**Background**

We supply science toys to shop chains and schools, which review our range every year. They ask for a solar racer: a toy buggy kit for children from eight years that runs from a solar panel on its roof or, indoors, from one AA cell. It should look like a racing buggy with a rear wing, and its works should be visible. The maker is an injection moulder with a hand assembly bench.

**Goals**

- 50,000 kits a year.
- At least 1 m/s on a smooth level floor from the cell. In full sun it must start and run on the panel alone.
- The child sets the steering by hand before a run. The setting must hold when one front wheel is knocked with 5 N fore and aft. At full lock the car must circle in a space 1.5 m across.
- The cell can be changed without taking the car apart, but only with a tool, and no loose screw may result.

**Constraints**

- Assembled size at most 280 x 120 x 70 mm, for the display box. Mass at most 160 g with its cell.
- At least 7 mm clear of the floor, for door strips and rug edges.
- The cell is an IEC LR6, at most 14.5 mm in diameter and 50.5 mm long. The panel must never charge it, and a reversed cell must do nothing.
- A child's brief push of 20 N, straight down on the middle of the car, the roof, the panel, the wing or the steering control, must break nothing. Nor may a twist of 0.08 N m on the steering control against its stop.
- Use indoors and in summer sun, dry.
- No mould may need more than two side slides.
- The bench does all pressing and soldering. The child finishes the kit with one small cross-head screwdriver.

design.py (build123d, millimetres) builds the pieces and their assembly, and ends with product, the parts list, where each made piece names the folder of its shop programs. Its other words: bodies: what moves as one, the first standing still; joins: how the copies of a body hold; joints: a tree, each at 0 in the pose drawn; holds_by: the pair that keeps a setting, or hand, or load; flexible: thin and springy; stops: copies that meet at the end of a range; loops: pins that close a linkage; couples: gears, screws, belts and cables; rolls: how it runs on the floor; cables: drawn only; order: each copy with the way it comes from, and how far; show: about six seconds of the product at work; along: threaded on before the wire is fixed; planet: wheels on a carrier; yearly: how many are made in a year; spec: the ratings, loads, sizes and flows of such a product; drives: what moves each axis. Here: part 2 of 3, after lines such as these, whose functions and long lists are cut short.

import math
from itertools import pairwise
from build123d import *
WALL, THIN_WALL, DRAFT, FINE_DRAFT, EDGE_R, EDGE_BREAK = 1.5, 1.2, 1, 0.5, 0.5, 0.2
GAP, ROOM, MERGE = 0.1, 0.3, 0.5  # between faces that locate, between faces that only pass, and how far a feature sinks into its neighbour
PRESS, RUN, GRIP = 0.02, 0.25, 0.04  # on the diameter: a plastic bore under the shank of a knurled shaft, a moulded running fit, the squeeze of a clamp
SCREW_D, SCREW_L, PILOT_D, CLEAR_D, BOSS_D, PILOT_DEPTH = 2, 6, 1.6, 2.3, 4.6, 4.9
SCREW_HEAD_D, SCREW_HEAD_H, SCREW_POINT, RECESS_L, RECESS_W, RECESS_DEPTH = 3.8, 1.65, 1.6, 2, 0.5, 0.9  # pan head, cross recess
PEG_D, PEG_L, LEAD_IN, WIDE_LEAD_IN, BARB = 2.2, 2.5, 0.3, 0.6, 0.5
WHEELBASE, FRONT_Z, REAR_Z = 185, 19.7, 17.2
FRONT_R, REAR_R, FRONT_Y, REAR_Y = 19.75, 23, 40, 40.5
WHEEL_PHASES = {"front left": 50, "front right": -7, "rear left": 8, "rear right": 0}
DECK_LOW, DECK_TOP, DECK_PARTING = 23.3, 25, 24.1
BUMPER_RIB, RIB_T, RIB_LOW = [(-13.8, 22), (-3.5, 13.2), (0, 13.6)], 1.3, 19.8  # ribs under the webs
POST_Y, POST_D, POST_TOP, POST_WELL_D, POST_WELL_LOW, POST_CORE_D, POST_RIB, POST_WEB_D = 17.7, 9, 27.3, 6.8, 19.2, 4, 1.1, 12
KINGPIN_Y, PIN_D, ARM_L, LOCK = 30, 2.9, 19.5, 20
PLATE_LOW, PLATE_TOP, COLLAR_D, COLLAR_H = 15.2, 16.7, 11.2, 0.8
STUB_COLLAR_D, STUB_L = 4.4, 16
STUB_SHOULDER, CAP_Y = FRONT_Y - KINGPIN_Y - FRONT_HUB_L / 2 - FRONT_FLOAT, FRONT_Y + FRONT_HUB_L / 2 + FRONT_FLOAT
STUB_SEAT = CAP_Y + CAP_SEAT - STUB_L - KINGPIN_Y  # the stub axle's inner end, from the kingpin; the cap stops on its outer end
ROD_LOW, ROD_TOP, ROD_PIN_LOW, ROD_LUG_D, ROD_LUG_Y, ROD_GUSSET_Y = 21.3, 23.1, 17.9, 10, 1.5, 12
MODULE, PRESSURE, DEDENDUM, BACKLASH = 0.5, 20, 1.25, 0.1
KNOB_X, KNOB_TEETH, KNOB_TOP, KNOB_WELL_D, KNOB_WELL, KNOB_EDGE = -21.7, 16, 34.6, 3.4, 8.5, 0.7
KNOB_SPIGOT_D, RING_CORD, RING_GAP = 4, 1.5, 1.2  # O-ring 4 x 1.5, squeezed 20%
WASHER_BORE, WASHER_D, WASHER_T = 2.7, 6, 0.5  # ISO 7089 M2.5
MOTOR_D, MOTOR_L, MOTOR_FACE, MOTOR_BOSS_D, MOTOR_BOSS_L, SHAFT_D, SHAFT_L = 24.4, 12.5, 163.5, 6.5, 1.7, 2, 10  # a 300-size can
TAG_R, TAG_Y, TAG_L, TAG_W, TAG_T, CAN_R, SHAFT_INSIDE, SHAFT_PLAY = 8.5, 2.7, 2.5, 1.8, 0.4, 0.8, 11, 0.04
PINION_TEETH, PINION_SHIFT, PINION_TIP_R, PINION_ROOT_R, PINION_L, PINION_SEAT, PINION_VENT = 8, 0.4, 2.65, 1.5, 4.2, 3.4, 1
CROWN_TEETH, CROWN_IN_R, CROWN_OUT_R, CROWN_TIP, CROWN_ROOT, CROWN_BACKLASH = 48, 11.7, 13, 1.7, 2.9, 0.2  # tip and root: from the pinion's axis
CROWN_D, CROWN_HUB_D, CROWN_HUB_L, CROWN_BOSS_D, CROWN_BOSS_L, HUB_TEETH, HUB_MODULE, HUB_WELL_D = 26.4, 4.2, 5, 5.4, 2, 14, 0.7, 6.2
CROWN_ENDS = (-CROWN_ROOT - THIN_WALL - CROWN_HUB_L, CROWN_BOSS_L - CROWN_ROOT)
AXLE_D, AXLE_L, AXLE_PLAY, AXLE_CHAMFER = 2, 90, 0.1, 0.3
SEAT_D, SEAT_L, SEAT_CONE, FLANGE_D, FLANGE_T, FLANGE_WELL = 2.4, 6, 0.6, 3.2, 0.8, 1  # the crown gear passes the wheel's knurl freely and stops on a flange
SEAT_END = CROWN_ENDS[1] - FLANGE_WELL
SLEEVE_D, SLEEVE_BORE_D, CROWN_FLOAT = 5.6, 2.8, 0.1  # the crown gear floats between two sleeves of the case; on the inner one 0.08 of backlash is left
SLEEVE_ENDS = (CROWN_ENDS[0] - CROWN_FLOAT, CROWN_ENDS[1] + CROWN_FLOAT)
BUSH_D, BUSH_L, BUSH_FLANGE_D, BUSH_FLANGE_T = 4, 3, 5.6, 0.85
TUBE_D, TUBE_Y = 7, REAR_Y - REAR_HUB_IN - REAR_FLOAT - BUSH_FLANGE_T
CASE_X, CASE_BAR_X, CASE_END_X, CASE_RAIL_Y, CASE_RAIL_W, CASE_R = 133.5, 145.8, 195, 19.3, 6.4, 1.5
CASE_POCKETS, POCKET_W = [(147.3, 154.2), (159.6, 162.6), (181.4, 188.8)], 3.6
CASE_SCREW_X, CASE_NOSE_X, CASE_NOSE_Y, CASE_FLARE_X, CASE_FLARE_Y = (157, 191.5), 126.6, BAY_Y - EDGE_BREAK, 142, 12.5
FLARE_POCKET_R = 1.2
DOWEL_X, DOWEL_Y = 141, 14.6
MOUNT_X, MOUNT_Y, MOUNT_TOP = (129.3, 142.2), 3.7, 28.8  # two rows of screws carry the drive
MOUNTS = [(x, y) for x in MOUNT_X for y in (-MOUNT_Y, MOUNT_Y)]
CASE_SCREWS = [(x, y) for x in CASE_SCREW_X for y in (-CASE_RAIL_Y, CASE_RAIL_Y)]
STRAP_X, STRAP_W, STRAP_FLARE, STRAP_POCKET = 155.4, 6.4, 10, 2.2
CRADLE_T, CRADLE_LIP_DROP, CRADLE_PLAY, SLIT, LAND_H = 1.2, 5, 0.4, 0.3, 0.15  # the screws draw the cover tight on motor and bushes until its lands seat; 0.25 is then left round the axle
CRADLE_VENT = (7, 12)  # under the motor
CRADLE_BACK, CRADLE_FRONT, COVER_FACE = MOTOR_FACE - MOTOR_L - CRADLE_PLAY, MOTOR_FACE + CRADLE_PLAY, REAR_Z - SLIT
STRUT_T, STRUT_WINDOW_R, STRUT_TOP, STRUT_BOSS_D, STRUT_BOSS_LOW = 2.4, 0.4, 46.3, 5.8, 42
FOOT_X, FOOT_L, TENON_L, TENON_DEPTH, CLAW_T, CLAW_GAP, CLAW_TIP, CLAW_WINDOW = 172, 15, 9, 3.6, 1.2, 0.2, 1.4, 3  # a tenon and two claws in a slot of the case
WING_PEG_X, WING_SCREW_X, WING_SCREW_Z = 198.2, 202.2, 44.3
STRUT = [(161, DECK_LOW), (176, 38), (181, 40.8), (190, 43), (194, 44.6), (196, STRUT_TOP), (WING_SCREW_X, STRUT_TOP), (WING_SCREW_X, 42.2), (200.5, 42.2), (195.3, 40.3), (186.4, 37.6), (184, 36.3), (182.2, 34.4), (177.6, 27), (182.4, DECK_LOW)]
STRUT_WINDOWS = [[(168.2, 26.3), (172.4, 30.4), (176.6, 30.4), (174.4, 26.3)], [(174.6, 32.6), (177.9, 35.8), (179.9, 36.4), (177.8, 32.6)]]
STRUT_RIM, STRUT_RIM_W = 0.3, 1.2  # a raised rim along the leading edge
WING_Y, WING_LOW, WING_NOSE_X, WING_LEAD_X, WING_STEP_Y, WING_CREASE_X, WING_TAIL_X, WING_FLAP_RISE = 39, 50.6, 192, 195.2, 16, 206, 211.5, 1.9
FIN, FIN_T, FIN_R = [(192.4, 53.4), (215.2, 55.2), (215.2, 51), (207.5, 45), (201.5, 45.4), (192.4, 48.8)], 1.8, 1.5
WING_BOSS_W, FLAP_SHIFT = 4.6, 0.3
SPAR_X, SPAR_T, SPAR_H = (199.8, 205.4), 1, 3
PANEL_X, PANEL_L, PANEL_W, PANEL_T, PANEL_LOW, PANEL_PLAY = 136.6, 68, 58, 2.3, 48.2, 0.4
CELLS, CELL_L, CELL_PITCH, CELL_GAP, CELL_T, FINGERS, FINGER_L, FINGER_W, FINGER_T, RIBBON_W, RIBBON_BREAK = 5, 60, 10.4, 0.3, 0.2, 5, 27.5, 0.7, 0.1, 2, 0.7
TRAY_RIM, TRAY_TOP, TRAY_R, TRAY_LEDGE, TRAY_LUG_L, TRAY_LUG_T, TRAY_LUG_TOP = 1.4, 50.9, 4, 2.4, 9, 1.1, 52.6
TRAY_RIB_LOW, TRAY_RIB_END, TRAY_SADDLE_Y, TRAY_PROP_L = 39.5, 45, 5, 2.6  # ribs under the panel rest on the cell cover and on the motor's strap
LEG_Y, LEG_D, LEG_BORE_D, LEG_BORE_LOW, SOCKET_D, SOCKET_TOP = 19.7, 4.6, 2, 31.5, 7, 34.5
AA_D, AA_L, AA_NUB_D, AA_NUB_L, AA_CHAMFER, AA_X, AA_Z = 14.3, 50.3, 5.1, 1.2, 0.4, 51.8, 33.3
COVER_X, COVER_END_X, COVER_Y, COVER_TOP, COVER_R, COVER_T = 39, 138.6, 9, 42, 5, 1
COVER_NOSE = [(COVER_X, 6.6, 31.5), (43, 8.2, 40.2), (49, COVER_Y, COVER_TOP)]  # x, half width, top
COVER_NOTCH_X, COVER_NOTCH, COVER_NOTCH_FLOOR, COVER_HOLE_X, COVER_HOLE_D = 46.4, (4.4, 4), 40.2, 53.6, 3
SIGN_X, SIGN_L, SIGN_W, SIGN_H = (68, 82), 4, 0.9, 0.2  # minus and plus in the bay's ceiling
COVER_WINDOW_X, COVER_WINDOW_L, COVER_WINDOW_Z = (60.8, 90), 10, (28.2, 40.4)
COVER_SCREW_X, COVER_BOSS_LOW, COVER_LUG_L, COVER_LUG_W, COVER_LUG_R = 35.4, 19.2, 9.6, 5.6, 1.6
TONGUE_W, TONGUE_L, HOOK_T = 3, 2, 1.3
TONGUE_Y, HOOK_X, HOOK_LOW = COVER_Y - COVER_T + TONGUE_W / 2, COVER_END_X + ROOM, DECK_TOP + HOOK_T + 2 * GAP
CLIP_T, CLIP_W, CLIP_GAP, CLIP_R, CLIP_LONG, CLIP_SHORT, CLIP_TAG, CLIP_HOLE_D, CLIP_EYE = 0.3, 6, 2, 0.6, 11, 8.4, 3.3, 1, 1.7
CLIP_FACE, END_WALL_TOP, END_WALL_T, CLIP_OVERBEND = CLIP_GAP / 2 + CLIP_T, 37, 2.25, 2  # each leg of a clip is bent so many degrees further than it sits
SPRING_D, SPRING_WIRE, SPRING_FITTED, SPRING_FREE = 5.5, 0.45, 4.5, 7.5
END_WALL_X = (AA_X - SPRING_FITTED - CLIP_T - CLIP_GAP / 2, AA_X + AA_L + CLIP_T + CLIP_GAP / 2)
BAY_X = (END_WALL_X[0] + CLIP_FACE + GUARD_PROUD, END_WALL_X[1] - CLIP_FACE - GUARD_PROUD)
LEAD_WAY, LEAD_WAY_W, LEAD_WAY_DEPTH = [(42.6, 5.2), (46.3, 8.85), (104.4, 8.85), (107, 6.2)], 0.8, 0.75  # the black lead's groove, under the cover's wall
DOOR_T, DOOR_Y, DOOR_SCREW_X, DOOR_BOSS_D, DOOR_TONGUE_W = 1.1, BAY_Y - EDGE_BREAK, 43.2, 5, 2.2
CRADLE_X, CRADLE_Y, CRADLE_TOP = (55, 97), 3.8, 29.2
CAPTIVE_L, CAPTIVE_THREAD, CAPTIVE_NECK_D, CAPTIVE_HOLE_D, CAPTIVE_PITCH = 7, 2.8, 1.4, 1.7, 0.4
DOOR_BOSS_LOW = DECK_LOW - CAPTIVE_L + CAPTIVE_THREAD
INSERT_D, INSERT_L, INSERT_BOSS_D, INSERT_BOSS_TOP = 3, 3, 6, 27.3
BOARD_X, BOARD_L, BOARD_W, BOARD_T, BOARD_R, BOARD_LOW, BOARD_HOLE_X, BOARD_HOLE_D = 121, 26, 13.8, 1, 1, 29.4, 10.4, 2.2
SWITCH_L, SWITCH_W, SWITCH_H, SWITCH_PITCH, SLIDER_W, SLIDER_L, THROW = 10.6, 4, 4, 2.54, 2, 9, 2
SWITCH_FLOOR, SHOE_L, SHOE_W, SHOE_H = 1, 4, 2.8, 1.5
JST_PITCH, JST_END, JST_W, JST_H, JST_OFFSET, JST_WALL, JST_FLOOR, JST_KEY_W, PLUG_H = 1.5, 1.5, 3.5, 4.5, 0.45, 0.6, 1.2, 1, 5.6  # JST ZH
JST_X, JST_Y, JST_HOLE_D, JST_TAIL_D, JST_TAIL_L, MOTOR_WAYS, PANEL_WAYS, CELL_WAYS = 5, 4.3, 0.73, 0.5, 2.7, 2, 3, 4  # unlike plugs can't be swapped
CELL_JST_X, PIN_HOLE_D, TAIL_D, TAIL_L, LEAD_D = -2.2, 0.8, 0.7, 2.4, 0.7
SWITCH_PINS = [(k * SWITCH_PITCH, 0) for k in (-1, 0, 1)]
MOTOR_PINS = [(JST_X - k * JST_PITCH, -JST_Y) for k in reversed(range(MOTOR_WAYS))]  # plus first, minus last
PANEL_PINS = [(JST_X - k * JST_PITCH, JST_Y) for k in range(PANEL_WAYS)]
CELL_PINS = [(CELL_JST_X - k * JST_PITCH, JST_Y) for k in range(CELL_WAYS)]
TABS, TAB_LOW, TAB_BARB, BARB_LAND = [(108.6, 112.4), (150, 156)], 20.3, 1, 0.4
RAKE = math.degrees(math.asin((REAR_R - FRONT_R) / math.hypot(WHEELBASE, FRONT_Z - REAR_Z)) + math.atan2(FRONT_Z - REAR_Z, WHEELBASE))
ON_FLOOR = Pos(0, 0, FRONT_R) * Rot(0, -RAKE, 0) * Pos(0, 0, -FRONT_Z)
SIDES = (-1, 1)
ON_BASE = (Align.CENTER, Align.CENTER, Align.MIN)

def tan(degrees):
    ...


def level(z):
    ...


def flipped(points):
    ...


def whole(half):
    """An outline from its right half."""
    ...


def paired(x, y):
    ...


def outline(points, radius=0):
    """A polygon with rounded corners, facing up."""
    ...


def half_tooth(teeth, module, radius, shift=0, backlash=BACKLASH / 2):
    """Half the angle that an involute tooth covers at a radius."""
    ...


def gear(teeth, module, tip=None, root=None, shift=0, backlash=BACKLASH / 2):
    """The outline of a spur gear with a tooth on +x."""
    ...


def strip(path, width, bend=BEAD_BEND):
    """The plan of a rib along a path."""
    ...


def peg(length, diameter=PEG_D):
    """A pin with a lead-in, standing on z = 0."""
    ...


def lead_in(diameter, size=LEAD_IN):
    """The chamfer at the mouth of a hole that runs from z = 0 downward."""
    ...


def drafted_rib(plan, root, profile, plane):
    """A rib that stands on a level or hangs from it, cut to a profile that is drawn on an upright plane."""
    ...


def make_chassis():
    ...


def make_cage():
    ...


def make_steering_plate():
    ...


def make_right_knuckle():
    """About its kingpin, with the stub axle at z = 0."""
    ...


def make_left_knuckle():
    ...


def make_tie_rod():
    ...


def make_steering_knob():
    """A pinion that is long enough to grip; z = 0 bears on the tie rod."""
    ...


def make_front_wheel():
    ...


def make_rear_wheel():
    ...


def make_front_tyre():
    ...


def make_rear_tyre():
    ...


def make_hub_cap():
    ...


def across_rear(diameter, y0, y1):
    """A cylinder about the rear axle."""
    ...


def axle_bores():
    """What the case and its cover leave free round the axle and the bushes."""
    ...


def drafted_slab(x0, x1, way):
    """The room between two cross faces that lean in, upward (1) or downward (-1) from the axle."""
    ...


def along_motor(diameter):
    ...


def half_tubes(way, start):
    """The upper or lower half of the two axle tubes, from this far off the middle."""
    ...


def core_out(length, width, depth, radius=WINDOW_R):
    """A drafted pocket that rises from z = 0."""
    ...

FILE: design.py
def case_pockets():
    """The drive case is cored out from below."""
    depth, back = DECK_LOW - REAR_Z - WALL, CASE_BAR_X - WALL
    with BuildPart() as pockets:
        with Locations(((CASE_NOSE_X - CASE_R + back) / 2, 0, REAR_Z)):  # the nose is a channel, open in front
            add(core_out(back - CASE_NOSE_X + CASE_R, 2 * (CASE_NOSE_Y - WALL), depth))
        with BuildSketch(level(REAR_Z)):
            inner, outer = CASE_RAIL_Y - CASE_RAIL_W / 2, CASE_RAIL_Y + POCKET_W / 2
            add(outline([(CASE_X + WALL, CASE_NOSE_Y), (CASE_X + WALL, CASE_FLARE_Y - MERGE), (CASE_FLARE_X + MERGE, outer), (back, outer), (back, CASE_NOSE_Y)]))
            # Two ribs carry each rail's inner wall on: straight to the flare's wall, and aslant to the nose
            add([strip([(CASE_BAR_X, inner + WALL / 2), (CASE_X, inner + WALL / 2)], WALL), strip([(CASE_BAR_X, inner), (CASE_BAR_X - inner, 0)], WALL)], mode=Mode.SUBTRACT)
            offset(amount=-FLARE_POCKET_R)
            offset(amount=FLARE_POCKET_R)
            mirror(about=Plane.XZ)
        extrude(amount=depth, taper=DRAFT)
        for x0, x1 in CASE_POCKETS:
            with Locations([(x, y, REAR_Z) for x, y in paired((x0 + x1) / 2, CASE_RAIL_Y)]):
                add(core_out(x1 - x0, POCKET_W, depth))
        with Locations([(x, y, REAR_Z) for x, y in paired(STRAP_X, MOTOR_D / 2 + WALL + STRAP_POCKET / 2)]):
            add(core_out(STRAP_W - 2 * WALL, STRAP_POCKET, depth))
        with BuildSketch(level(DECK_LOW)):  # slots for the struts' feet
            with Locations(paired(FOOT_X, CASE_RAIL_Y)):
                Rectangle(FOOT_L + GAP, STRUT_T + 2 * GAP)
        extrude(amount=REAR_Z - DECK_LOW, taper=-FINE_DRAFT)
    return pockets.part


def make_drive_case():
    height, inner, outer = DECK_LOW - REAR_Z, CASE_RAIL_Y - CASE_RAIL_W / 2, CASE_RAIL_Y + CASE_RAIL_W / 2
    with BuildPart() as strap:
        with BuildSketch(Plane.YZ.offset(STRAP_X)) as arch:
            with Locations((0, REAR_Z)):
                Circle(MOTOR_D / 2 + WALL)
                Rectangle(2 * CASE_RAIL_Y, 2 * height)
            fillet(arch.vertices().filter_by(lambda v: abs(v.X) < inner and math.isclose(v.Y, DECK_LOW)), STRAP_FLARE)
        extrude(amount=STRAP_W, both=True)
        add(drafted_slab(STRAP_X - STRAP_W / 2, STRAP_X + STRAP_W / 2, 1), mode=Mode.INTERSECT)
    with BuildPart() as sleeves:
        add([across_rear(SLEEVE_D, -inner - MERGE, SLEEVE_ENDS[0]), across_rear(SLEEVE_D, SLEEVE_ENDS[1], inner + MERGE)])
        split(bisect_by=level(REAR_Z), keep=Keep.TOP)
    with BuildPart() as case:
        with BuildSketch(level(REAR_Z)):
            add(outline(whole([(CASE_NOSE_X, CASE_NOSE_Y), (CASE_X, CASE_NOSE_Y), (CASE_X, CASE_FLARE_Y), (CASE_FLARE_X, outer), (CASE_END_X, outer), (CASE_END_X, inner), (CASE_BAR_X, inner)]), CASE_R))
        extrude(amount=height, taper=DRAFT)
        add([strap.part, half_tubes(1, CASE_RAIL_Y), sleeves.part])
        add(case_pockets(), mode=Mode.SUBTRACT)
        add([along_motor(MOTOR_D - GRIP), *axle_bores()], mode=Mode.SUBTRACT)
        mouths = [e for e in case.edges().filter_by(Axis.X) if math.isclose(e.center().Z, DECK_LOW) and math.isclose(e.center().X, FOOT_X)]
        chamfer(mouths, LEAD_IN)
        # Holes for the mounting screws and the cover's screws
        with Locations([(x, y, DECK_LOW) for x, y in MOUNTS]):
            Hole(CLEAR_D / 2, WALL)
        with BuildSketch(level(REAR_Z)):
            with Locations(CASE_SCREWS):
                Circle(PILOT_D / 2)
        extrude(amount=PILOT_DEPTH, taper=FINE_DRAFT, mode=Mode.SUBTRACT)
        # Holes for the chassis' dowels
        with Locations([(x, y, DECK_LOW) for x, y in paired(DOWEL_X, DOWEL_Y)]):
            CounterSinkHole((PEG_D + RUN) / 2, (PEG_D + RUN) / 2 + LEAD_IN, WALL, counter_sink_angle=90)
    return case.part


def motor_bed(extra=0):
    """The motor's room in the drive cover, lengthened at both ends by extra."""
    with BuildPart() as bed:
        add(along_motor(MOTOR_D - GRIP))
        add(drafted_slab(CRADLE_BACK - extra, CRADLE_FRONT + extra, -1), mode=Mode.INTERSECT)
    return bed.part


def make_drive_cover():
    """Closes the bush seats and cradles the motor from below."""
    inner, outer = CASE_RAIL_Y - CASE_RAIL_W / 2, CASE_RAIL_Y + CASE_RAIL_W / 2
    with BuildPart() as cradle:
        add(along_motor(MOTOR_D + 2 * CRADLE_T))
        add(drafted_slab(CRADLE_BACK - WALL, CRADLE_FRONT + WALL, -1), mode=Mode.INTERSECT)
    with BuildPart() as over_lips:
        add(along_motor(MOTOR_D - GRIP))
        split(bisect_by=level(REAR_Z - CRADLE_LIP_DROP), keep=Keep.TOP)
    with BuildPart() as cover:
        with BuildSketch(level(COVER_FACE)):
            add(outline(whole([(CRADLE_BACK - WALL, outer), (CASE_END_X, outer), (CASE_END_X, inner), (CRADLE_FRONT + WALL, inner)]), CASE_R))
        extrude(amount=-THIN_WALL)
        add([cradle.part, half_tubes(-1, inner)])
        add([motor_bed(), over_lips.part, *axle_bores()], mode=Mode.SUBTRACT)
        split(bisect_by=level(COVER_FACE), keep=Keep.BOTTOM)
        with Locations((MOTOR_FACE - MOTOR_L / 2, 0, REAR_Z - MOTOR_D / 2 - WALL)):
            add(core_out(*CRADLE_VENT, MOTOR_D / 4), mode=Mode.SUBTRACT)
        # A land under each screw limits how far the slit closes
        with Locations([(x, y, COVER_FACE) for x, y in CASE_SCREWS]):
            Cylinder(BOSS_D / 2, LAND_H, align=ON_BASE)
        with BuildSketch(level(REAR_Z)):
            with Locations(CASE_SCREWS):
                Circle(CLEAR_D / 2)
            with Locations([p for side in SIDES for p in paired(FOOT_X + side * (FOOT_L - CLAW_T) / 2, CASE_RAIL_Y)]):  # the struts' claws are released through these
                RectangleRounded(CLAW_WINDOW, CLAW_WINDOW + 2 * GAP, ROOM)
        extrude(amount=-SLIT - THIN_WALL, mode=Mode.SUBTRACT)
        # Dowels into the case's pockets
        with Locations([(x, y, COVER_FACE) for x, y in paired(CASE_POCKETS[0][1] - POCKET_W / 2, CASE_RAIL_Y)]):
            add(peg(WALL + SLIT, POCKET_W - RUN))
    return cover.part


def make_pinion():
    with BuildPart() as pinion:
        extrude(gear(PINION_TEETH, MODULE, PINION_TIP_R, PINION_ROOT_R, PINION_SHIFT), amount=PINION_L)
        # The shaft's end stops on the floor of the bore
        Cylinder((SHAFT_D - PRESS) / 2, PINION_SEAT, align=ON_BASE, mode=Mode.SUBTRACT)
        Cylinder(PINION_VENT / 2, PINION_L, align=ON_BASE, mode=Mode.SUBTRACT)
        with Locations(Rot(180, 0, 0)):
            add(lead_in(SHAFT_D - PRESS), mode=Mode.SUBTRACT)
    return pinion.part


def crown_tooth(radius):
    """The section of a face-gear tooth at a radius: the rack that is conjugate to the pinion there."""
    rolling = radius * PINION_TEETH / CROWN_TEETH
    slope = math.tan(math.acos(MODULE * PINION_TEETH / 2 * math.cos(math.radians(PRESSURE)) / rolling))
    half = math.pi * radius / CROWN_TEETH - rolling * half_tooth(PINION_TEETH, MODULE, rolling, PINION_SHIFT) - CROWN_BACKLASH / 2
    flank = [(half + (depth - rolling) * slope, -depth) for depth in (CROWN_ROOT, CROWN_TIP)]
    return Plane.YZ.offset(radius) * outline(flank + [(-y, z) for y, z in flank[::-1]])


def make_crown_gear():
    """About z, with the pinion's axis at z = 0 and the teeth facing it. It has the form of the toy trade's compound crown gear, whose spur hub runs idle in a one-stage drive."""
    back = -CROWN_ROOT - THIN_WALL
    with BuildPart() as tooth:
        loft([crown_tooth(r) for r in (CROWN_IN_R, (CROWN_IN_R + CROWN_OUT_R) / 2, CROWN_OUT_R)], ruled=True)
    with BuildPart() as crown:
        with Locations((0, 0, back)):
            Cylinder(CROWN_D / 2, THIN_WALL, align=ON_BASE)
        with PolarLocations(0, CROWN_TEETH, 180 / CROWN_TEETH):
            add(tooth.part)
        with BuildSketch(level(back)):
            add(gear(HUB_TEETH, HUB_MODULE))
            Circle(HUB_WELL_D / 2, mode=Mode.SUBTRACT)
        extrude(amount=-CROWN_HUB_L)
        with BuildSketch(level(back)):
            Circle(CROWN_HUB_D / 2)
        extrude(amount=-CROWN_HUB_L, taper=DRAFT)
        with Locations((0, 0, -CROWN_ROOT)):
            Cylinder(CROWN_BOSS_D / 2, CROWN_BOSS_L, align=ON_BASE)
        # The axle's flange stops in a well, below the face that bears on the sleeve
        with Locations((0, 0, CROWN_ENDS[1])):
            CounterBoreHole((SEAT_D - PRESS) / 2, (FLANGE_D + ROOM) / 2, FLANGE_WELL)
        with Locations((0, 0, SEAT_END)):
            add(lead_in(SEAT_D - PRESS), mode=Mode.SUBTRACT)
    return crown.part


def axle(length):
    """A steel pin. Its straight knurls, 2.08 over the crests so that they pass the bearings, are drawn plain"""
    with BuildPart() as pin:
        Cylinder(AXLE_D / 2, length)
        chamfer(pin.edges().filter_by(GeomType.CIRCLE), AXLE_CHAMFER)
    return pin.part


def rear_axle_seat():
    """Radius and place of the corners of the crown gear's seat and flange."""
    start = SEAT_END - SEAT_L
    return [(AXLE_D / 2, start - SEAT_CONE), (SEAT_D / 2, start), (SEAT_D / 2, SEAT_END), (FLANGE_D / 2, SEAT_END), (FLANGE_D / 2, SEAT_END + FLANGE_T), (AXLE_D / 2, SEAT_END + FLANGE_T)]


def make_rear_axle():
    """Knurled under the wheels, and on the thicker seat of the crown gear."""
    with BuildPart() as pin:
        add(axle(AXLE_L))
        with BuildSketch(Plane.XZ):
            add(outline(rear_axle_seat()))
        revolve(axis=Axis.Z)
    return pin.part


def make_stub_axle():
    """Knurled in the knuckle and under the cap."""
    return axle(STUB_L)


def make_axle_bush():
    with BuildPart() as bush:
        Cylinder(BUSH_FLANGE_D / 2, BUSH_FLANGE_T, align=ON_BASE)
        with Locations((0, 0, -BUSH_L)):
            Cylinder(BUSH_D / 2, BUSH_L, align=ON_BASE)
        chamfer(bush.edges().group_by(Axis.Z)[0], LEAD_IN)
        with Locations(Pos(0, 0, -BUSH_L) * Rot(180, 0, 0)):
            CounterSinkHole((AXLE_D + AXLE_PLAY) / 2, (AXLE_D + AXLE_PLAY) / 2 + LEAD_IN, counter_sink_angle=90)
    return bush.part


def strut_screw_hole():
    """The counterbored hole for the wing's screw."""
    with BuildPart() as hole:
        with Locations((WING_SCREW_X, 0, STRUT_BOSS_LOW)):
            Cylinder((SCREW_HEAD_D + RUN) / 2, WING_SCREW_Z - STRUT_BOSS_LOW, align=ON_BASE)
            Cylinder(CLEAR_D / 2, STRUT_TOP - STRUT_BOSS_LOW, align=ON_BASE)
    return hole.part


def make_wing_strut():
    back, catch = FOOT_L / 2, REAR_Z - CLAW_GAP
    claw = [(back - CLAW_T, DECK_LOW), (back, DECK_LOW), (back, catch), (back + BARB, catch), (back + BARB, catch - BARB_LAND), (back - GAP, catch - CLAW_TIP), (back - CLAW_T, catch - CLAW_TIP)]
    tenon = [(TENON_L / 2, DECK_LOW), (TENON_L / 2, DECK_LOW - TENON_DEPTH), (-TENON_L / 2, DECK_LOW - TENON_DEPTH), (-TENON_L / 2, DECK_LOW)]
    with BuildPart() as strut:
        with BuildSketch(Plane.XZ):
            add(outline(STRUT, EDGE_R))
            for window in STRUT_WINDOWS:
                add(outline(window, STRUT_WINDOW_R), mode=Mode.SUBTRACT)
            with Locations((FOOT_X, 0)):
                add([outline(tenon), outline(claw), outline([(-x, z) for x, z in claw])])
        extrude(amount=STRUT_T / 2, both=True)
        chamfer([e for e in strut.edges() if math.isclose(e.center().Z, DECK_LOW - TENON_DEPTH) and abs(e.center().X - FOOT_X) <= TENON_L / 2 + GAP], LEAD_IN)
        with BuildSketch(Plane.XZ):
            add(outline(STRUT, EDGE_R))
            edge = STRUT[:6]
            add(outline(edge + [(x + STRUT_RIM_W / 2, z - STRUT_RIM_W) for x, z in edge[::-1]]), mode=Mode.INTERSECT)
        extrude(amount=STRUT_T / 2 + STRUT_RIM, both=True)
        with Locations((WING_SCREW_X, 0, STRUT_BOSS_LOW)):
            Cylinder(STRUT_BOSS_D / 2, STRUT_TOP - STRUT_BOSS_LOW, align=ON_BASE)
        with Locations((WING_PEG_X, 0, STRUT_TOP)):
            add(peg(PEG_L))
        add(strut_screw_hole(), mode=Mode.SUBTRACT)
    return strut.part


def make_wing():
    top = WING_LOW + THIN_WALL
    with BuildPart() as fin:
        with BuildSketch(Plane.XZ.offset(-WING_Y)):
            add(outline(FIN, FIN_R))
        extrude(amount=-FIN_T)
        # Draft above and below the band where the mould parts
        low, high = WING_LOW + THIN_WALL / 2, WING_LOW + THIN_WALL / 2 + WING_FLAP_RISE
        reach = FIN[1][0] - WING_NOSE_X + MERGE
        lean = reach * tan(DRAFT)
        with BuildSketch(Plane.YZ.offset(WING_NOSE_X)):
            add(outline([(WING_Y, low), (WING_Y + lean, low - reach), (WING_Y + FIN_T - lean, low - reach), (WING_Y + FIN_T, low),
                         (WING_Y + FIN_T, high), (WING_Y + FIN_T - lean, high + reach), (WING_Y + lean, high + reach), (WING_Y, high)]))
        extrude(amount=reach, mode=Mode.INTERSECT)
    with BuildPart() as wing:
        with BuildSketch(Plane.XZ):
            add(outline([(WING_NOSE_X, WING_LOW), (WING_CREASE_X + FLAP_SHIFT, WING_LOW), (WING_TAIL_X, WING_LOW + WING_FLAP_RISE), (WING_TAIL_X, top + WING_FLAP_RISE), (WING_CREASE_X, top), (WING_NOSE_X, top)]))
        extrude(amount=WING_Y + FIN_T / 2, both=True)
        with BuildSketch(level(WING_LOW)):
            step = [(WING_NOSE_X, WING_STEP_Y), (WING_LEAD_X, WING_STEP_Y + WING_LEAD_X - WING_NOSE_X), (WING_LEAD_X, WING_Y + FIN_T), (WING_NOSE_X, WING_Y + FIN_T)]
            add([outline(step), outline(flipped(step))])
        extrude(amount=THIN_WALL, mode=Mode.SUBTRACT)
        add([fin.part, fin.part.mirror(Plane.XZ)])
        # Spars, and the bosses for the struts' pegs and screws
        with BuildSketch(level(WING_LOW)):
            with Locations([(x, 0) for x in SPAR_X]):
                Rectangle(SPAR_T, 2 * (WING_Y + MERGE))
        extrude(amount=-SPAR_H)
        with BuildSketch(level(WING_LOW)):
            with Locations(paired((WING_PEG_X + WING_SCREW_X) / 2, CASE_RAIL_Y)):
                SlotCenterToCenter(WING_SCREW_X - WING_PEG_X, WING_BOSS_W)
            with Locations(paired(WING_SCREW_X, CASE_RAIL_Y)):
                Circle(STRUT_BOSS_D / 2)
        extrude(amount=STRUT_TOP - WING_LOW, taper=DRAFT)
        for x, diameter, depth in ((WING_PEG_X, PEG_D + RUN, WING_LOW - STRUT_TOP), (WING_SCREW_X, PILOT_D, WING_SCREW_Z + SCREW_L + MERGE - STRUT_TOP)):
            with BuildSketch(level(STRUT_TOP)):
                with Locations(paired(x, CASE_RAIL_Y)):
                    Circle(diameter / 2)
            extrude(amount=depth, taper=FINE_DRAFT, mode=Mode.SUBTRACT)
    return wing.part


def make_panel_tray():
    """About the middle of the panel."""
    low, pocket = PANEL_LOW - THIN_WALL, (PANEL_L + PANEL_PLAY, PANEL_W + PANEL_PLAY)
    # Two ribs run from the side rims through the legs to the rear rim and cross over the motor's strap, on which they stand; a third rests on the cell cover
    prop_x, prop_low = STRAP_X - PANEL_X, REAR_Z + MOTOR_D / 2 + WALL
    slant = math.atan2(LEG_Y, prop_x)
    front, back = -PANEL_W / 2 / math.sin(slant), (PANEL_L / 2 - prop_x) / math.cos(slant)
    brace = drafted_rib(strip([(front, 0), (back, 0)], RIB_T), PANEL_LOW, [
        (front, PANEL_LOW), (front, TRAY_RIB_END), (-2 * TRAY_PROP_L, TRAY_RIB_LOW), (-TRAY_PROP_L, prop_low), (TRAY_PROP_L, prop_low), (2 * TRAY_PROP_L, TRAY_RIB_LOW), (back, TRAY_RIB_END), (back, PANEL_LOW)], Plane.XZ)
    side_view = [(PANEL_W / 2, low), (PANEL_W / 2, low - MERGE), (TRAY_SADDLE_Y, COVER_TOP)]
    saddle = drafted_rib(strip(paired(TRAY_LEDGE - (PANEL_L + RIB_T) / 2, PANEL_W / 2), RIB_T), low, side_view + [(-y, z) for y, z in side_view[::-1]], Plane.YZ)
    with BuildPart() as tray:
        with BuildSketch(level(low)):
            RectangleRounded(pocket[0] + 2 * TRAY_RIM, pocket[1] + 2 * TRAY_RIM, TRAY_R)
        extrude(amount=TRAY_TOP - low, taper=DRAFT)
        fillet(tray.edges().group_by(Axis.Z)[-1], EDGE_R)
        with BuildSketch(level(PANEL_LOW)):
            RectangleRounded(*pocket, TRAY_R - TRAY_RIM)
        extrude(amount=TRAY_TOP - PANEL_LOW, mode=Mode.SUBTRACT)
        with BuildSketch(level(low)):  # open floor
            RectangleRounded(PANEL_L - 2 * TRAY_LEDGE, PANEL_W - 2 * TRAY_LEDGE, 2)
        extrude(amount=THIN_WALL, mode=Mode.SUBTRACT)
        add(saddle)
        with Locations([Pos(prop_x, 0) * Rot(0, 0, side * math.degrees(slant)) for side in SIDES]):
            add(brace)
        with BuildSketch(level(DECK_TOP)):
            with Locations(paired(0, LEG_Y)):
                Circle(LEG_D / 2)
        extrude(amount=PANEL_LOW - DECK_TOP, taper=-FINE_DRAFT)
        chamfer(tray.edges().group_by(Axis.Z)[0], LEAD_IN)
        # A lug on each side rim reaches up under the cage's roof bar
        with BuildSketch(level(TRAY_TOP)):
            with Locations(paired(0, (pocket[1] + TRAY_LUG_T) / 2)):
                Rectangle(TRAY_LUG_L, TRAY_LUG_T)
        extrude(amount=TRAY_LUG_TOP - TRAY_TOP, taper=DRAFT)
        # Each leg has a pilot for its screw and is cored from above
        for z, diameter, depth, draft in ((DECK_TOP, PILOT_D, PILOT_DEPTH, FINE_DRAFT), (LEG_BORE_LOW, LEG_BORE_D, PANEL_LOW - LEG_BORE_LOW, -FINE_DRAFT)):
            with BuildSketch(level(z)):
                with Locations(paired(0, LEG_Y)):
                    Circle(diameter / 2)
            extrude(amount=depth, taper=draft, mode=Mode.SUBTRACT)
    return tray.part


def cover_body(wall=0):
    """The cell cover's outside, or with a wall the room in it. The tail is open for the leads."""
    def section(x, y, top):
        y, top = y - wall, top - wall
        with BuildSketch(Plane.YZ.offset(x)) as shape:
            waist = y - (top - DECK_TOP) * tan(DRAFT)
            add(outline([(-y, DECK_TOP), (y, DECK_TOP), (waist, top), (-waist, top)]))
            fillet(shape.vertices().group_by(Axis.Y)[-1], COVER_R - wall)
        return shape.sketch
    lean = (COVER_TOP - DECK_TOP + 1) * tan(DRAFT)
    with BuildPart() as body:
        loft([section(x + wall, y, top) for x, y, top in [*COVER_NOSE, (COVER_END_X, COVER_Y, COVER_TOP)]], ruled=True)
        with BuildSketch(Plane.XZ):
            x0, x1 = COVER_X + wall, COVER_END_X + wall
            add(outline([(x0, DECK_TOP), (x1, DECK_TOP), (x1 - lean, COVER_TOP + 1), (x0 + lean, COVER_TOP + 1)]))
        extrude(amount=COVER_Y + 1, both=True, mode=Mode.INTERSECT)
    return body.part


def cover_windows():
    """The side windows that show the cell; they widen outward, for the mould's slides."""
    z0, z1 = COVER_WINDOW_Z
    with BuildPart() as windows:
        with BuildSketch(Plane.XZ.offset(COVER_Y + MERGE)):
            with Locations([(x, (z0 + z1) / 2) for x in COVER_WINDOW_X]):
                RectangleRounded(COVER_WINDOW_L, z1 - z0, 1)
        extrude(amount=-COVER_Y, taper=DRAFT)
        mirror(about=Plane.XZ)
    return windows.part


def make_cell_cover():
    with BuildPart() as pads:  # they keep the contacts down on their walls
        with BuildSketch(level(END_WALL_TOP + CLIP_T + EDGE_BREAK)):
            with Locations([(x, 0) for x in END_WALL_X]):
                Rectangle(COVER_T, CLIP_W)
        extrude(amount=COVER_TOP - END_WALL_TOP, taper=-FINE_DRAFT)
        with BuildSketch(level(COVER_NOTCH_FLOOR - COVER_T)):
            with Locations((COVER_NOTCH_X, 0)):
                RectangleRounded(*(v + 2 * COVER_T for v in COVER_NOTCH), EDGE_R + COVER_T)
        extrude(amount=COVER_TOP - END_WALL_TOP)
        add(cover_body(COVER_T), mode=Mode.INTERSECT)
    with BuildPart() as cover:
        add(cover_body())
        # Screw lug and tongues
        with BuildSketch(level(DECK_TOP)):
            with Locations((COVER_SCREW_X + (COVER_LUG_L - COVER_LUG_W) / 2, 0)):
                RectangleRounded(COVER_LUG_L, COVER_LUG_W, COVER_LUG_R)
            with Locations((COVER_SCREW_X, 0)):
                Circle(CLEAR_D / 2, mode=Mode.SUBTRACT)
        extrude(amount=WALL)
        with BuildSketch(level(DECK_TOP)):
            with Locations(paired(COVER_END_X, TONGUE_Y)):
                Rectangle(2 * TONGUE_L, TONGUE_W)
        extrude(amount=HOOK_T)
        add(cover_body(COVER_T), mode=Mode.SUBTRACT)
        add(cover_windows(), mode=Mode.SUBTRACT)
        add(pads.part)
        with BuildSketch(level(COVER_TOP - COVER_T)):
            with Locations([(x, 0) for x in SIGN_X]):
                Rectangle(SIGN_L, SIGN_W)
            with Locations((SIGN_X[1], 0)):
                Rectangle(SIGN_W, SIGN_L)
        extrude(amount=-SIGN_H)
        # The notch and the sight hole on the nose
        with BuildSketch(level(COVER_NOTCH_FLOOR)):
            with Locations((COVER_NOTCH_X, 0)):
                RectangleRounded(*COVER_NOTCH, EDGE_R)
            with Locations((COVER_HOLE_X, 0)):
                Circle(COVER_HOLE_D / 2)
        extrude(amount=COVER_TOP - COVER_NOTCH_FLOOR, mode=Mode.SUBTRACT)
    return cover.part


def make_cell_door():
    """Closes the bay from below. Two tongues hook over the deck; the screw, once undone, hangs by its thread in the boss"""
    end, edge_y, tongue_y = BAY_X[1] - GAP, DOOR_Y - DOOR_T / 2, DOOR_Y - DOOR_TONGUE_W / 2
    start, lip_y, hook = BAY_X[0] + TONGUE_L + 1, DOOR_Y - DOOR_TONGUE_W - ROOM, DECK_TOP + GAP
    with BuildPart() as cradle:
        with BuildSketch(level(DECK_LOW)):
            with Locations([(x, 0) for x in CRADLE_X]):
                Rectangle(DOOR_T, 2 * CRADLE_Y)
            with Locations([p for x in COVER_WINDOW_X for p in paired(x, edge_y)]):
                Rectangle(COVER_WINDOW_L, DOOR_T)
        extrude(amount=CRADLE_TOP - DECK_LOW, taper=FINE_DRAFT)
        with Locations((AA_X + AA_L / 2, 0, AA_Z)):
            Cylinder(AA_D / 2 + GAP, AA_L, rotation=(0, 90, 0), mode=Mode.SUBTRACT)
    with BuildPart() as door:
        with BuildSketch(level(DECK_LOW)):
            add(outline(whole([(DOOR_SCREW_X - DOOR_BOSS_D / 2 - GAP, DOOR_BOSS_D / 2), (BAY_X[0], DOOR_Y), (end, DOOR_Y), (end, lip_y), (end + TONGUE_L, lip_y)])))
        extrude(amount=-DOOR_T)
        with BuildSketch(level(DECK_LOW)):
            with Locations(paired((start + end) / 2, edge_y)):
                Rectangle(end - start, DOOR_T)
        extrude(amount=DECK_TOP - DECK_LOW)
        add(cradle.part)
        for side in SIDES:
            with BuildSketch(Plane.XZ.offset(side * tongue_y)):
                tip = end + TONGUE_L
                add(outline([(end - WALL, DECK_LOW), (end, DECK_LOW), (end, hook), (tip - 2 * LEAD_IN, hook), (tip, hook + LEAD_IN), (tip, hook + HOOK_T), (end - WALL, hook + HOOK_T)]))
            extrude(amount=DOOR_TONGUE_W / 2, both=True)
        with BuildSketch(level(DECK_LOW - DOOR_T)):
            with Locations((DOOR_SCREW_X, 0)):
                Circle(DOOR_BOSS_D / 2)
        extrude(amount=DOOR_BOSS_LOW - DECK_LOW + DOOR_T, taper=DRAFT)
        with Locations((DOOR_SCREW_X, 0, DECK_LOW)):
            CounterBoreHole(CAPTIVE_HOLE_D / 2, CLEAR_D / 2, CAPTIVE_THREAD + EDGE_BREAK)
    return door.part


def make_cell_contact():
    """A clip that straddles an end wall, whose top is z = 0; the long leg, on +x, faces the cell, and the short one ends in a solder tag that stands clear."""
    inner, outer, tag = CLIP_GAP / 2, CLIP_FACE, -CLIP_SHORT
    with BuildPart() as clip:
        with BuildSketch(Plane.XZ) as side:
            add(outline([(-outer, tag + CLIP_T), (-outer - CLIP_TAG, tag + CLIP_T), (-outer - CLIP_TAG, tag), (-inner, tag), (-inner, 0), (inner, 0), (inner, -CLIP_LONG), (outer, -CLIP_LONG), (outer, CLIP_T), (-outer, CLIP_T)]))
            for corners, radius in (([(-inner, 0), (inner, 0), (-outer, tag + CLIP_T)], CLIP_R), ([(-outer, CLIP_T), (outer, CLIP_T), (-inner, tag)], CLIP_R + CLIP_T)):
                fillet([side.vertices().sort_by_distance(corner)[0] for corner in corners], radius)
        extrude(amount=CLIP_W / 2, both=True)
        with Locations((-outer - CLIP_EYE, 0, tag + CLIP_T)):
            Hole(CLIP_HOLE_D / 2, CLIP_T)
    return clip.part

def make_cell_spring():
    """Three working coils, drawn as the tube that they fill"""
    with BuildPart() as spring:
        Cylinder(SPRING_D / 2, SPRING_FITTED, align=ON_BASE)
        Cylinder(SPRING_D / 2 - SPRING_WIRE, SPRING_FITTED, align=ON_BASE, mode=Mode.SUBTRACT)
    return spring.part


def make_switch_board():
    """The bare board; its fuse and capacitor are left off"""
    with BuildPart() as board:
        with BuildSketch():
            RectangleRounded(BOARD_L, BOARD_W, BOARD_R)
            with Locations([(side * BOARD_HOLE_X, 0) for side in SIDES]):
                Circle(BOARD_HOLE_D / 2, mode=Mode.SUBTRACT)
            with Locations(SWITCH_PINS):
                Circle(PIN_HOLE_D / 2, mode=Mode.SUBTRACT)
            with Locations(MOTOR_PINS + PANEL_PINS + CELL_PINS):
                Circle(JST_HOLE_D / 2, mode=Mode.SUBTRACT)
        extrude(amount=BOARD_T)
    return board.part


# Bought parts

def make_solar_panel():
    """Five cells on a backing board, each with its collector fingers in relief; they join the bus bar under the coating"""
    with BuildPart() as panel:
        with BuildSketch():
            RectangleRounded(PANEL_L, PANEL_W, TRAY_R - TRAY_RIM)
        extrude(amount=PANEL_T)
        with Locations((0, 0, PANEL_T)), GridLocations(0, CELL_PITCH, 1, CELLS):
            Box(CELL_L, CELL_PITCH - CELL_GAP, CELL_T, align=ON_BASE)
        with BuildSketch(*[Plane.YZ.offset(x) for x in (RIBBON_W, -RIBBON_W - FINGER_L)]):
            with Locations((0, PANEL_T + CELL_T)), GridLocations(CELL_PITCH / FINGERS, 0, CELLS * FINGERS, 1):
                Polygon((-FINGER_W / 2, 0), (FINGER_W / 2, 0), (0, FINGER_T), align=None)
        extrude(amount=FINGER_L)
    return panel.part


def make_panel_ribbon():
    """One cell's tinned tab. Its run on under the next cell, which puts the two in series, lies inside the panel"""
    with BuildPart() as ribbon:
        Box(RIBBON_W, CELL_PITCH - RIBBON_BREAK, CELL_T, align=ON_BASE)
    return ribbon.part


def make_motor():
    """Shaft along +z from the front face; the tags lie on -x."""
    with BuildPart() as motor:
        with Locations((0, 0, -MOTOR_L)):
            Cylinder(MOTOR_D / 2, MOTOR_L, align=ON_BASE)
        fillet(motor.edges().sort_by(Axis.Z)[-1], CAN_R)
        Cylinder(MOTOR_BOSS_D / 2, MOTOR_BOSS_L, align=ON_BASE)
        with Locations([(x, y, -MOTOR_L - TAG_L) for x, y in paired(-TAG_R, TAG_Y)]):
            Box(TAG_T, TAG_W, TAG_L, align=ON_BASE)
        with Locations((0, 0, -SHAFT_INSIDE - GAP)):
            Cylinder((SHAFT_D + SHAFT_PLAY) / 2, 2 * MOTOR_L, align=ON_BASE, mode=Mode.SUBTRACT)
    return motor.part


def make_motor_shaft():
    """The knurl under the pinion is drawn plain"""
    with BuildPart() as shaft:
        with Locations((0, 0, -SHAFT_INSIDE)):
            Cylinder(SHAFT_D / 2, SHAFT_INSIDE + SHAFT_L, align=ON_BASE)
        chamfer(shaft.edges().sort_by(Axis.Z)[-1], EDGE_BREAK)
    return shaft.part


def make_cell():
    with BuildPart() as cell:
        Cylinder(AA_D / 2, AA_L - AA_NUB_L, align=ON_BASE)
        chamfer(cell.edges().filter_by(GeomType.CIRCLE), AA_CHAMFER)
        Cylinder(AA_NUB_D / 2, AA_L, align=ON_BASE)
    return cell.part


def make_switch():
    """Hangs under the board, whose underside is z = 0."""
    with BuildPart() as switch:
        with Locations((0, 0, -SWITCH_H)):
            Box(SWITCH_L, SWITCH_W, SWITCH_H, align=ON_BASE)
            Box(SLIDER_W + 2 * THROW, SLIDER_W + GAP, SWITCH_FLOOR, align=ON_BASE, mode=Mode.SUBTRACT)
        with Locations((0, 0, SWITCH_FLOOR - SWITCH_H)):
            Box(SHOE_L + 2 * (THROW + GAP), SHOE_W + GAP, SHOE_H + GAP, align=ON_BASE, mode=Mode.SUBTRACT)
        with Locations(SWITCH_PINS):
            Cylinder(TAIL_D / 2, TAIL_L, align=ON_BASE)
    return switch.part


def make_switch_slider():
    with BuildPart() as slider:
        with Locations((0, 0, SWITCH_FLOOR + GAP / 2 - SWITCH_H)):
            Box(SHOE_L, SHOE_W, SHOE_H, align=ON_BASE)
        with Locations((0, 0, -SWITCH_H - SLIDER_L)):
            Box(SLIDER_W, SLIDER_W, SLIDER_L + SWITCH_FLOOR + MERGE, align=ON_BASE)
    return slider.part


def jst_length(ways):
    return (ways - 1) * JST_PITCH + 2 * JST_END


def plug_outline(ways, grow=0):
    """The keyed section of a JST ZH plug, about its row of pins."""
    with BuildSketch() as shape:
        with Locations((JST_OFFSET, 0)):
            Rectangle(JST_W - 2 * JST_WALL + grow, jst_length(ways) - 2 * JST_WALL + grow)
        with Locations((JST_OFFSET + JST_W / 2 - JST_WALL, 0)):
            Rectangle(JST_WALL + grow, JST_KEY_W + grow)
    return shape.sketch


def jst_socket(ways):
    with BuildPart() as socket:
        with Locations((JST_OFFSET, 0)):
            Box(JST_W, jst_length(ways), JST_H, align=ON_BASE)
        extrude(level(JST_FLOOR) * plug_outline(ways), amount=JST_H, mode=Mode.SUBTRACT)
        with Locations((0, 0, -JST_TAIL_L)), GridLocations(0, JST_PITCH, 1, ways):
            Cylinder(JST_TAIL_D / 2, JST_TAIL_L, align=ON_BASE)
    return socket.part


def jst_plug(ways):
    with BuildPart() as plug:
        extrude(level(JST_FLOOR) * plug_outline(ways, PRESS), amount=JST_H - JST_FLOOR)
        with Locations((JST_OFFSET, 0, JST_H)):
            Box(JST_W - JST_WALL, jst_length(ways), PLUG_H - JST_H, align=ON_BASE)
    return plug.part


def make_two_way_socket():
    return jst_socket(MOTOR_WAYS)


def make_two_way_plug():
    return jst_plug(MOTOR_WAYS)


def make_three_way_socket():
    return jst_socket(PANEL_WAYS)


def make_three_way_plug():
    return jst_plug(PANEL_WAYS)


def make_four_way_socket():
    return jst_socket(CELL_WAYS)


def make_four_way_plug():
    return jst_plug(CELL_WAYS)


def pan_head_screw(shank):
    """A cross-recessed pan head on a shank, whose corners run from the tip up to the head."""
    with BuildPart() as screw:
        with BuildSketch(Plane.XZ):
            add(outline([*shank, (SCREW_HEAD_D / 2, 0), (SCREW_HEAD_D / 2, SCREW_HEAD_H), (0, SCREW_HEAD_H)]))
        revolve(axis=Axis.Z)
        fillet(screw.edges().sort_by(Axis.Z)[-1], SCREW_HEAD_H / 2)
        with BuildSketch(level(SCREW_HEAD_H)):
            Rectangle(RECESS_L, RECESS_W)
            Rectangle(RECESS_W, RECESS_L)
        extrude(amount=-RECESS_DEPTH, mode=Mode.SUBTRACT)
    return screw.part


def make_screw():
    return pan_head_screw([(0, -SCREW_L), (EDGE_BREAK, -SCREW_L), (SCREW_D / 2, SCREW_POINT - SCREW_L), (SCREW_D / 2, 0)])


def make_door_screw():
    """The thread is driven through the door's narrow hole once; from then on the neck turns freely in it."""
    r, neck = SCREW_D / 2, CAPTIVE_THREAD - CAPTIVE_L
    return pan_head_screw([(0, -CAPTIVE_L), (r - LEAD_IN, -CAPTIVE_L), (r, LEAD_IN - CAPTIVE_L), (r, neck), (CAPTIVE_NECK_D / 2, neck), (CAPTIVE_NECK_D / 2, 0)])


def make_door_insert():
    with BuildPart() as insert:
        with Locations((0, 0, -INSERT_L)):
            Cylinder(INSERT_D / 2, INSERT_L, align=ON_BASE)
        Hole(SCREW_D / 2)
    return insert.part


def make_washer():
    with BuildPart() as washer:
        Cylinder(WASHER_D / 2, WASHER_T, align=ON_BASE)
        Cylinder(WASHER_BORE / 2, WASHER_T, align=ON_BASE, mode=Mode.SUBTRACT)
    return washer.part


def make_friction_ring():
    with BuildPart() as ring:
        Torus((KNOB_SPIGOT_D + RING_CORD) / 2, RING_CORD / 2)
    return ring.part


def at(x=0, y=0, z=0, turn=(0, 0, 0)):
    """A place on the raked chassis."""
    return ON_FLOOR * Pos(x, y, z) * Rot(*turn)


def point(x, y, z):
    return [round(v, 4) for v in at(x, y, z).position]


def way(x, y, z):
    return [round(v, 6) for v in (Rot(0, -RAKE, 0) * Pos(x, y, z)).position]


if __name__ == "__main__":
    front_wheel, rear_wheel, front_tyre, rear_tyre, screw = make_front_wheel(), make_rear_wheel(), make_front_tyre(), make_rear_tyre(), make_screw()
    cap, stub, bush, strut, contact = make_hub_cap(), make_stub_axle(), make_axle_bush(), make_wing_strut(), make_cell_contact()
    ribbon = make_panel_ribbon()
    motor_port, panel_port, cell_port = (at(BOARD_X + (pins[0][0] + pins[-1][0]) / 2, pins[0][1], BOARD_LOW + BOARD_T, (0, 0, turn)) for pins, turn in ((MOTOR_PINS, -90), (PANEL_PINS, 90), (CELL_PINS, 90)))
    outward = lambda side, phase=0: (-90 * side, 0, phase)
    rearward, upside_down = (0, 90, 0), (180, 0, 0)
    spigot_end = ROD_LOW - RING_GAP
    assembly = Compound(children=[
        at() * make_chassis(),  # Chassis-1
        at() * make_cage(),  # Cage-1
        at() * make_steering_plate(),  # Steering plate-1
        at(0, -KINGPIN_Y, FRONT_Z) * make_left_knuckle(),  # Left knuckle-1
        at(0, KINGPIN_Y, FRONT_Z) * make_right_knuckle(),  # Right knuckle-1
        at() * make_tie_rod(),  # Tie rod-1
        at(KNOB_X, 0, ROD_TOP) * make_steering_knob(),  # Steering knob-1
        at(KNOB_X, 0, ROD_LOW - RING_GAP / 2) * make_friction_ring(),  # Friction ring-1
        at(KNOB_X, 0, spigot_end - WASHER_T) * make_washer(),  # Washer-1
        *[at(0, s * FRONT_Y, FRONT_Z, outward(s, WHEEL_PHASES[n])) * front_wheel for s, n in zip(SIDES, ("front left", "front right"))],  # Front wheel
        *[at(0, s * FRONT_Y, FRONT_Z, outward(s)) * front_tyre for s in SIDES],  # Front tyre
        *[at(0, s * (KINGPIN_Y + STUB_SEAT + STUB_L / 2), FRONT_Z, outward(s)) * stub for s in SIDES],  # Stub axle
        *[at(0, s * CAP_Y, FRONT_Z, outward(s)) * cap for s in SIDES],  # Hub cap
        at() * make_drive_case(),  # Drive case-1
        at() * make_drive_cover(),  # Drive cover-1
        at(MOTOR_FACE, 0, REAR_Z, rearward) * make_motor(),  # Motor-1
        at(MOTOR_FACE, 0, REAR_Z, rearward) * make_motor_shaft(),  # Motor shaft-1
        at(MOTOR_FACE + SHAFT_L - PINION_SEAT, 0, REAR_Z, rearward) * make_pinion(),  # Pinion-1
        at(WHEELBASE, 0, REAR_Z, outward(1)) * make_crown_gear(),  # Crown gear-1
        at(WHEELBASE, 0, REAR_Z, outward(1)) * make_rear_axle(),  # Rear axle-1
        *[at(WHEELBASE, s * TUBE_Y, REAR_Z, outward(s)) * bush for s in SIDES],  # Axle bush
        *[at(WHEELBASE, s * REAR_Y, REAR_Z, outward(s, WHEEL_PHASES[n])) * rear_wheel for s, n in zip(SIDES, ("rear left", "rear right"))],  # Rear wheel
        *[at(WHEELBASE, s * REAR_Y, REAR_Z, outward(s)) * rear_tyre for s in SIDES],  # Rear tyre
        *[at(0, s * CASE_RAIL_Y) * strut for s in SIDES],  # Wing strut
        at() * make_wing(),  # Wing-1
        at(PANEL_X) * make_panel_tray(),  # Panel tray-1
        at(PANEL_X, 0, PANEL_LOW) * make_solar_panel(),  # Solar panel-1
        *[at(PANEL_X, (k - CELLS // 2) * CELL_PITCH, PANEL_LOW + PANEL_T + CELL_T) * ribbon for k in range(CELLS)],  # Panel ribbon
        at() * make_cell_cover(),  # Cell cover-1
        at() * make_cell_door(),  # Cell door-1
        at(DOOR_SCREW_X, 0, DECK_LOW, upside_down) * make_door_insert(),  # Door insert-1
        at(DOOR_SCREW_X, 0, DOOR_BOSS_LOW, upside_down) * make_door_screw(),  # Door screw-1
        at(AA_X, 0, AA_Z, rearward) * make_cell(),  # Cell-1
        *[at(x, 0, END_WALL_TOP, (0, 0, turn)) * contact for x, turn in zip(END_WALL_X, (0, 180))],  # Cell contact
        at(AA_X - SPRING_FITTED, 0, AA_Z, rearward) * make_cell_spring(),  # Cell spring-1
        at(BOARD_X, 0, BOARD_LOW) * make_switch_board(),  # Switch board-1
        at(BOARD_X, 0, BOARD_LOW) * make_switch(),  # Switch-1
        at(BOARD_X, 0, BOARD_LOW) * make_switch_slider(),  # Switch slider-1
        motor_port * make_two_way_socket(),  # Two-way socket-1
        motor_port * make_two_way_plug(),  # Two-way plug-1
        panel_port * make_three_way_socket(),  # Three-way socket-1
        panel_port * make_three_way_plug(),  # Three-way plug-1
        cell_port * make_four_way_socket(),  # Four-way socket-1
        cell_port * make_four_way_plug(),  # Four-way plug-1
        at(KNOB_X, 0, spigot_end - WASHER_T, upside_down) * screw,  # Screw-1
        *[at(0, s * POST_Y, PLATE_LOW, upside_down) * screw for s in SIDES],  # Screw
        *[at(x, y, COVER_FACE - THIN_WALL, upside_down) * screw for x, y in CASE_SCREWS],  # Screw
        *[at(MOUNT_X[0], s * MOUNT_Y, DECK_LOW - WALL, upside_down) * screw for s in SIDES],  # Screw
        *[at(BOARD_X + s * BOARD_HOLE_X, 0, BOARD_LOW + BOARD_T) * screw for s in SIDES],  # Screw
        at(COVER_SCREW_X, 0, DECK_TOP + WALL) * screw,  # Screw-12
        *[at(PANEL_X, s * LEG_Y, DECK_LOW, upside_down) * screw for s in SIDES],  # Screw
        *[at(WING_SCREW_X, s * CASE_RAIL_Y, WING_SCREW_Z, upside_down) * screw for s in SIDES],  # Screw
        *[at(MOUNT_X[1], s * MOUNT_Y, DECK_LOW - WALL, upside_down) * screw for s in SIDES],  # Screw
    ])

WHITE, BLUE, RED, BLACK = "white plastic", "translucent #3c43ae plastic", "red plastic", "black plastic"
UP, DOWN, BACK, LEFT, RIGHT = way(0, 0, 1), way(0, 0, -1), way(1, 0, 0), way(0, -1, 0), way(0, 1, 0)
RATIO, MESH_EFFICIENCY = CROWN_TEETH / PINION_TEETH, 0.85
MOTOR_RATED, MOTOR_STALL, MOTOR_RPM = 0.00039, 0.0012, 3000  # N m, and loaded speed on the cell; stall and speed are estimates
HAND, FINGER_TWIST = 20, 0.08  # a child's brief push in N, and twist of the knob against its stop in N m
GROOVE_Z, TAG_Z, PLUG_Z, LEAD_BEND = DECK_TOP - LEAD_WAY_DEPTH / 2, END_WALL_TOP - CLIP_SHORT + CLIP_T, BOARD_LOW + BOARD_T + PLUG_H, 3.3
EYE_X = (END_WALL_X[0] - CLIP_FACE - CLIP_EYE, END_WALL_X[1] + CLIP_FACE + CLIP_EYE)
PANEL_PAD_X, PANEL_PAD_Y, LOOP_Z = PANEL_X - 24, (12, 14), 35
RIBBONS = [f"Panel ribbon-{n}" for n in range(1, CELLS + 1)]


def lead(finish, *stations):
    return {"d": LEAD_D, "finish": finish, "through": [["frame", point(*place), way(*Vector(heading).normalized())] for place, heading in stations]}


def from_plug(pin, y_at_tail):
    """Up from a plug, back under the cover's roof and out at its open tail."""
    x, y, z = BOARD_X + pin[0], pin[1], PLUG_Z
    return ((x, y, z), (0, 0, 1)), ((x + LEAD_BEND, y_at_tail, z + LEAD_BEND), (1, 0, 0)), ((COVER_END_X, y_at_tail, z + LEAD_BEND - LEAD_D), (1, 0, 0))


def into_plug(pin):
    """From the front, over and down into a plug."""
    x, y = BOARD_X + pin[0], pin[1]
    return ((x - LEAD_BEND, y, PLUG_Z + LEAD_BEND), (1, 0, 0)), ((x, y, PLUG_Z), (0, 0, -1))


def service_loop(y_at_tail, y):
    """Round the cover's tail, forward beside it and up to the panel: long enough to plug in while the tray lies beside the car."""
    return ((COVER_END_X + (y - y_at_tail) / 2 + 1, (y + y_at_tail) / 2, LOOP_Z + 1), (0, 1, -0.3)), ((COVER_END_X, y, LOOP_Z), (-1, 0, 0)), ((PANEL_PAD_X + 2 * LEAD_BEND, y, LOOP_Z), (-1, 0, 0)), ((PANEL_PAD_X, y, PANEL_LOW), (0, 0, 1))


def put(*copies, side=None, travel=30):
    return {"put": list(copies), **({"from": side, "travel": travel} if side else {})}


def wheel_steps(end, n, side):
    name = f"{end.lower()} wheel {n}"
    return [{"group": name, "steps": [put(f"{end} wheel-{n}"), put(f"{end} tyre-{n}", side=side)]}, put("@" + name, side=side)]


def corner_steps(hand, n, side):
    """A knuckle goes in with its wheel on, because the stub axle and the cap are pressed on the bench."""
    tyre_on, wheel_on = wheel_steps("Front", n, side)
    name = f"{hand.lower()} corner"
    return [tyre_on, {"group": name, "steps": [put(f"{hand} knuckle-1"), put(f"Stub axle-{n}", side=side), wheel_on, put(f"Hub cap-{n}", side=side)]}, put("@" + name, side=DOWN)]


def moulded(name, material="ABS", finish=WHITE):
    return name, {"folder": name.lower().replace(" ", "_"), "material": material, "finish": finish}


product = {
    "name": "Dual-power solar racer",
    "yearly": 50000,
    "pieces": {
        **dict(moulded(n) for n in ("Chassis", "Steering plate", "Rear wheel", "Drive case", "Drive cover", "Wing", "Panel tray", "Cell cover", "Cell door")),
        **dict(moulded(n, "acetal (POM)") for n in ("Left knuckle", "Right knuckle", "Tie rod", "Steering knob", "Hub cap", "Crown gear", "Wing strut")),
        **dict(moulded(n, "rubber EPDM", "black rubber") for n in ("Front tyre", "Rear tyre")),  # stretched, and run in the sun
        **dict(moulded(n, "PA6") for n in ("Front wheel", "Pinion")),  # nylon where it runs on steel or acetal
        **dict([moulded("Cage", finish=BLUE)]),  # clear MABS, tinted
        "Rear axle": {"folder": "rear_axle", "material": "cold-heading steel C10C", "finish": "nickel"},
        "Stub axle": {"folder": "stub_axle", "material": "cold-heading steel C10C", "finish": "nickel"},
        "Axle bush": {"folder": "axle_bush", "material": "brass C260", "finish": "brass"},
        "Cell contact": {"folder": "cell_contact", "material": "phosphor bronze", "finish": "nickel", "flexible": True},
        "Cell spring": {"folder": "cell_spring", "material": "spring steel", "finish": "nickel"},
        "Switch board": {"folder": "switch_board", "material": "FR4", "finish": "green"},
        "Solar panel": {"bought": "solar panel 68 x 58, 5 cells, 2.5 V 190 mA", "material": "FR4", "finish": "#2b3f66 plastic", "grams": 12},
        "Panel ribbon": {"bought": "solar panel 68 x 58, 5 cells, 2.5 V 190 mA", "material": "copper", "finish": "tin", "grams": 0.2 / CELLS},
        "Motor": {"bought": "DC motor 300 size with knurled shaft, 1.9 V 145 mA, 0.39 mN m", "material": "steel", "finish": "zinc steel", "grams": 17.5},
        "Motor shaft": {"bought": "DC motor 300 size with knurled shaft, 1.9 V 145 mA, 0.39 mN m", "material": "steel", "finish": "steel", "grams": 0.5},
        "Cell": {"bought": "CELL AA", "grams": 23},
        "Switch": {"bought": "slide switch SPDT centre off, 50 V 0.5 A", "material": "steel", "finish": "zinc steel", "grams": 0.5},
        "Switch slider": {"bought": "slide switch SPDT centre off, 50 V 0.5 A", "material": "PA6", "finish": "black plastic", "grams": 0.1},
        "Two-way socket": {"bought": "JST ZH header B2B-ZR, 1 A", "material": "PA6", "finish": WHITE, "grams": 0.1},
        "Two-way plug": {"bought": "JST ZH plug ZHR-2, 1 A", "material": "PA6", "finish": WHITE, "grams": 0.1},
        "Three-way socket": {"bought": "JST ZH header B3B-ZR, 1 A", "material": "PA6", "finish": WHITE, "grams": 0.1},
        "Three-way plug": {"bought": "JST ZH plug ZHR-3, 1 A", "material": "PA6", "finish": WHITE, "grams": 0.1},
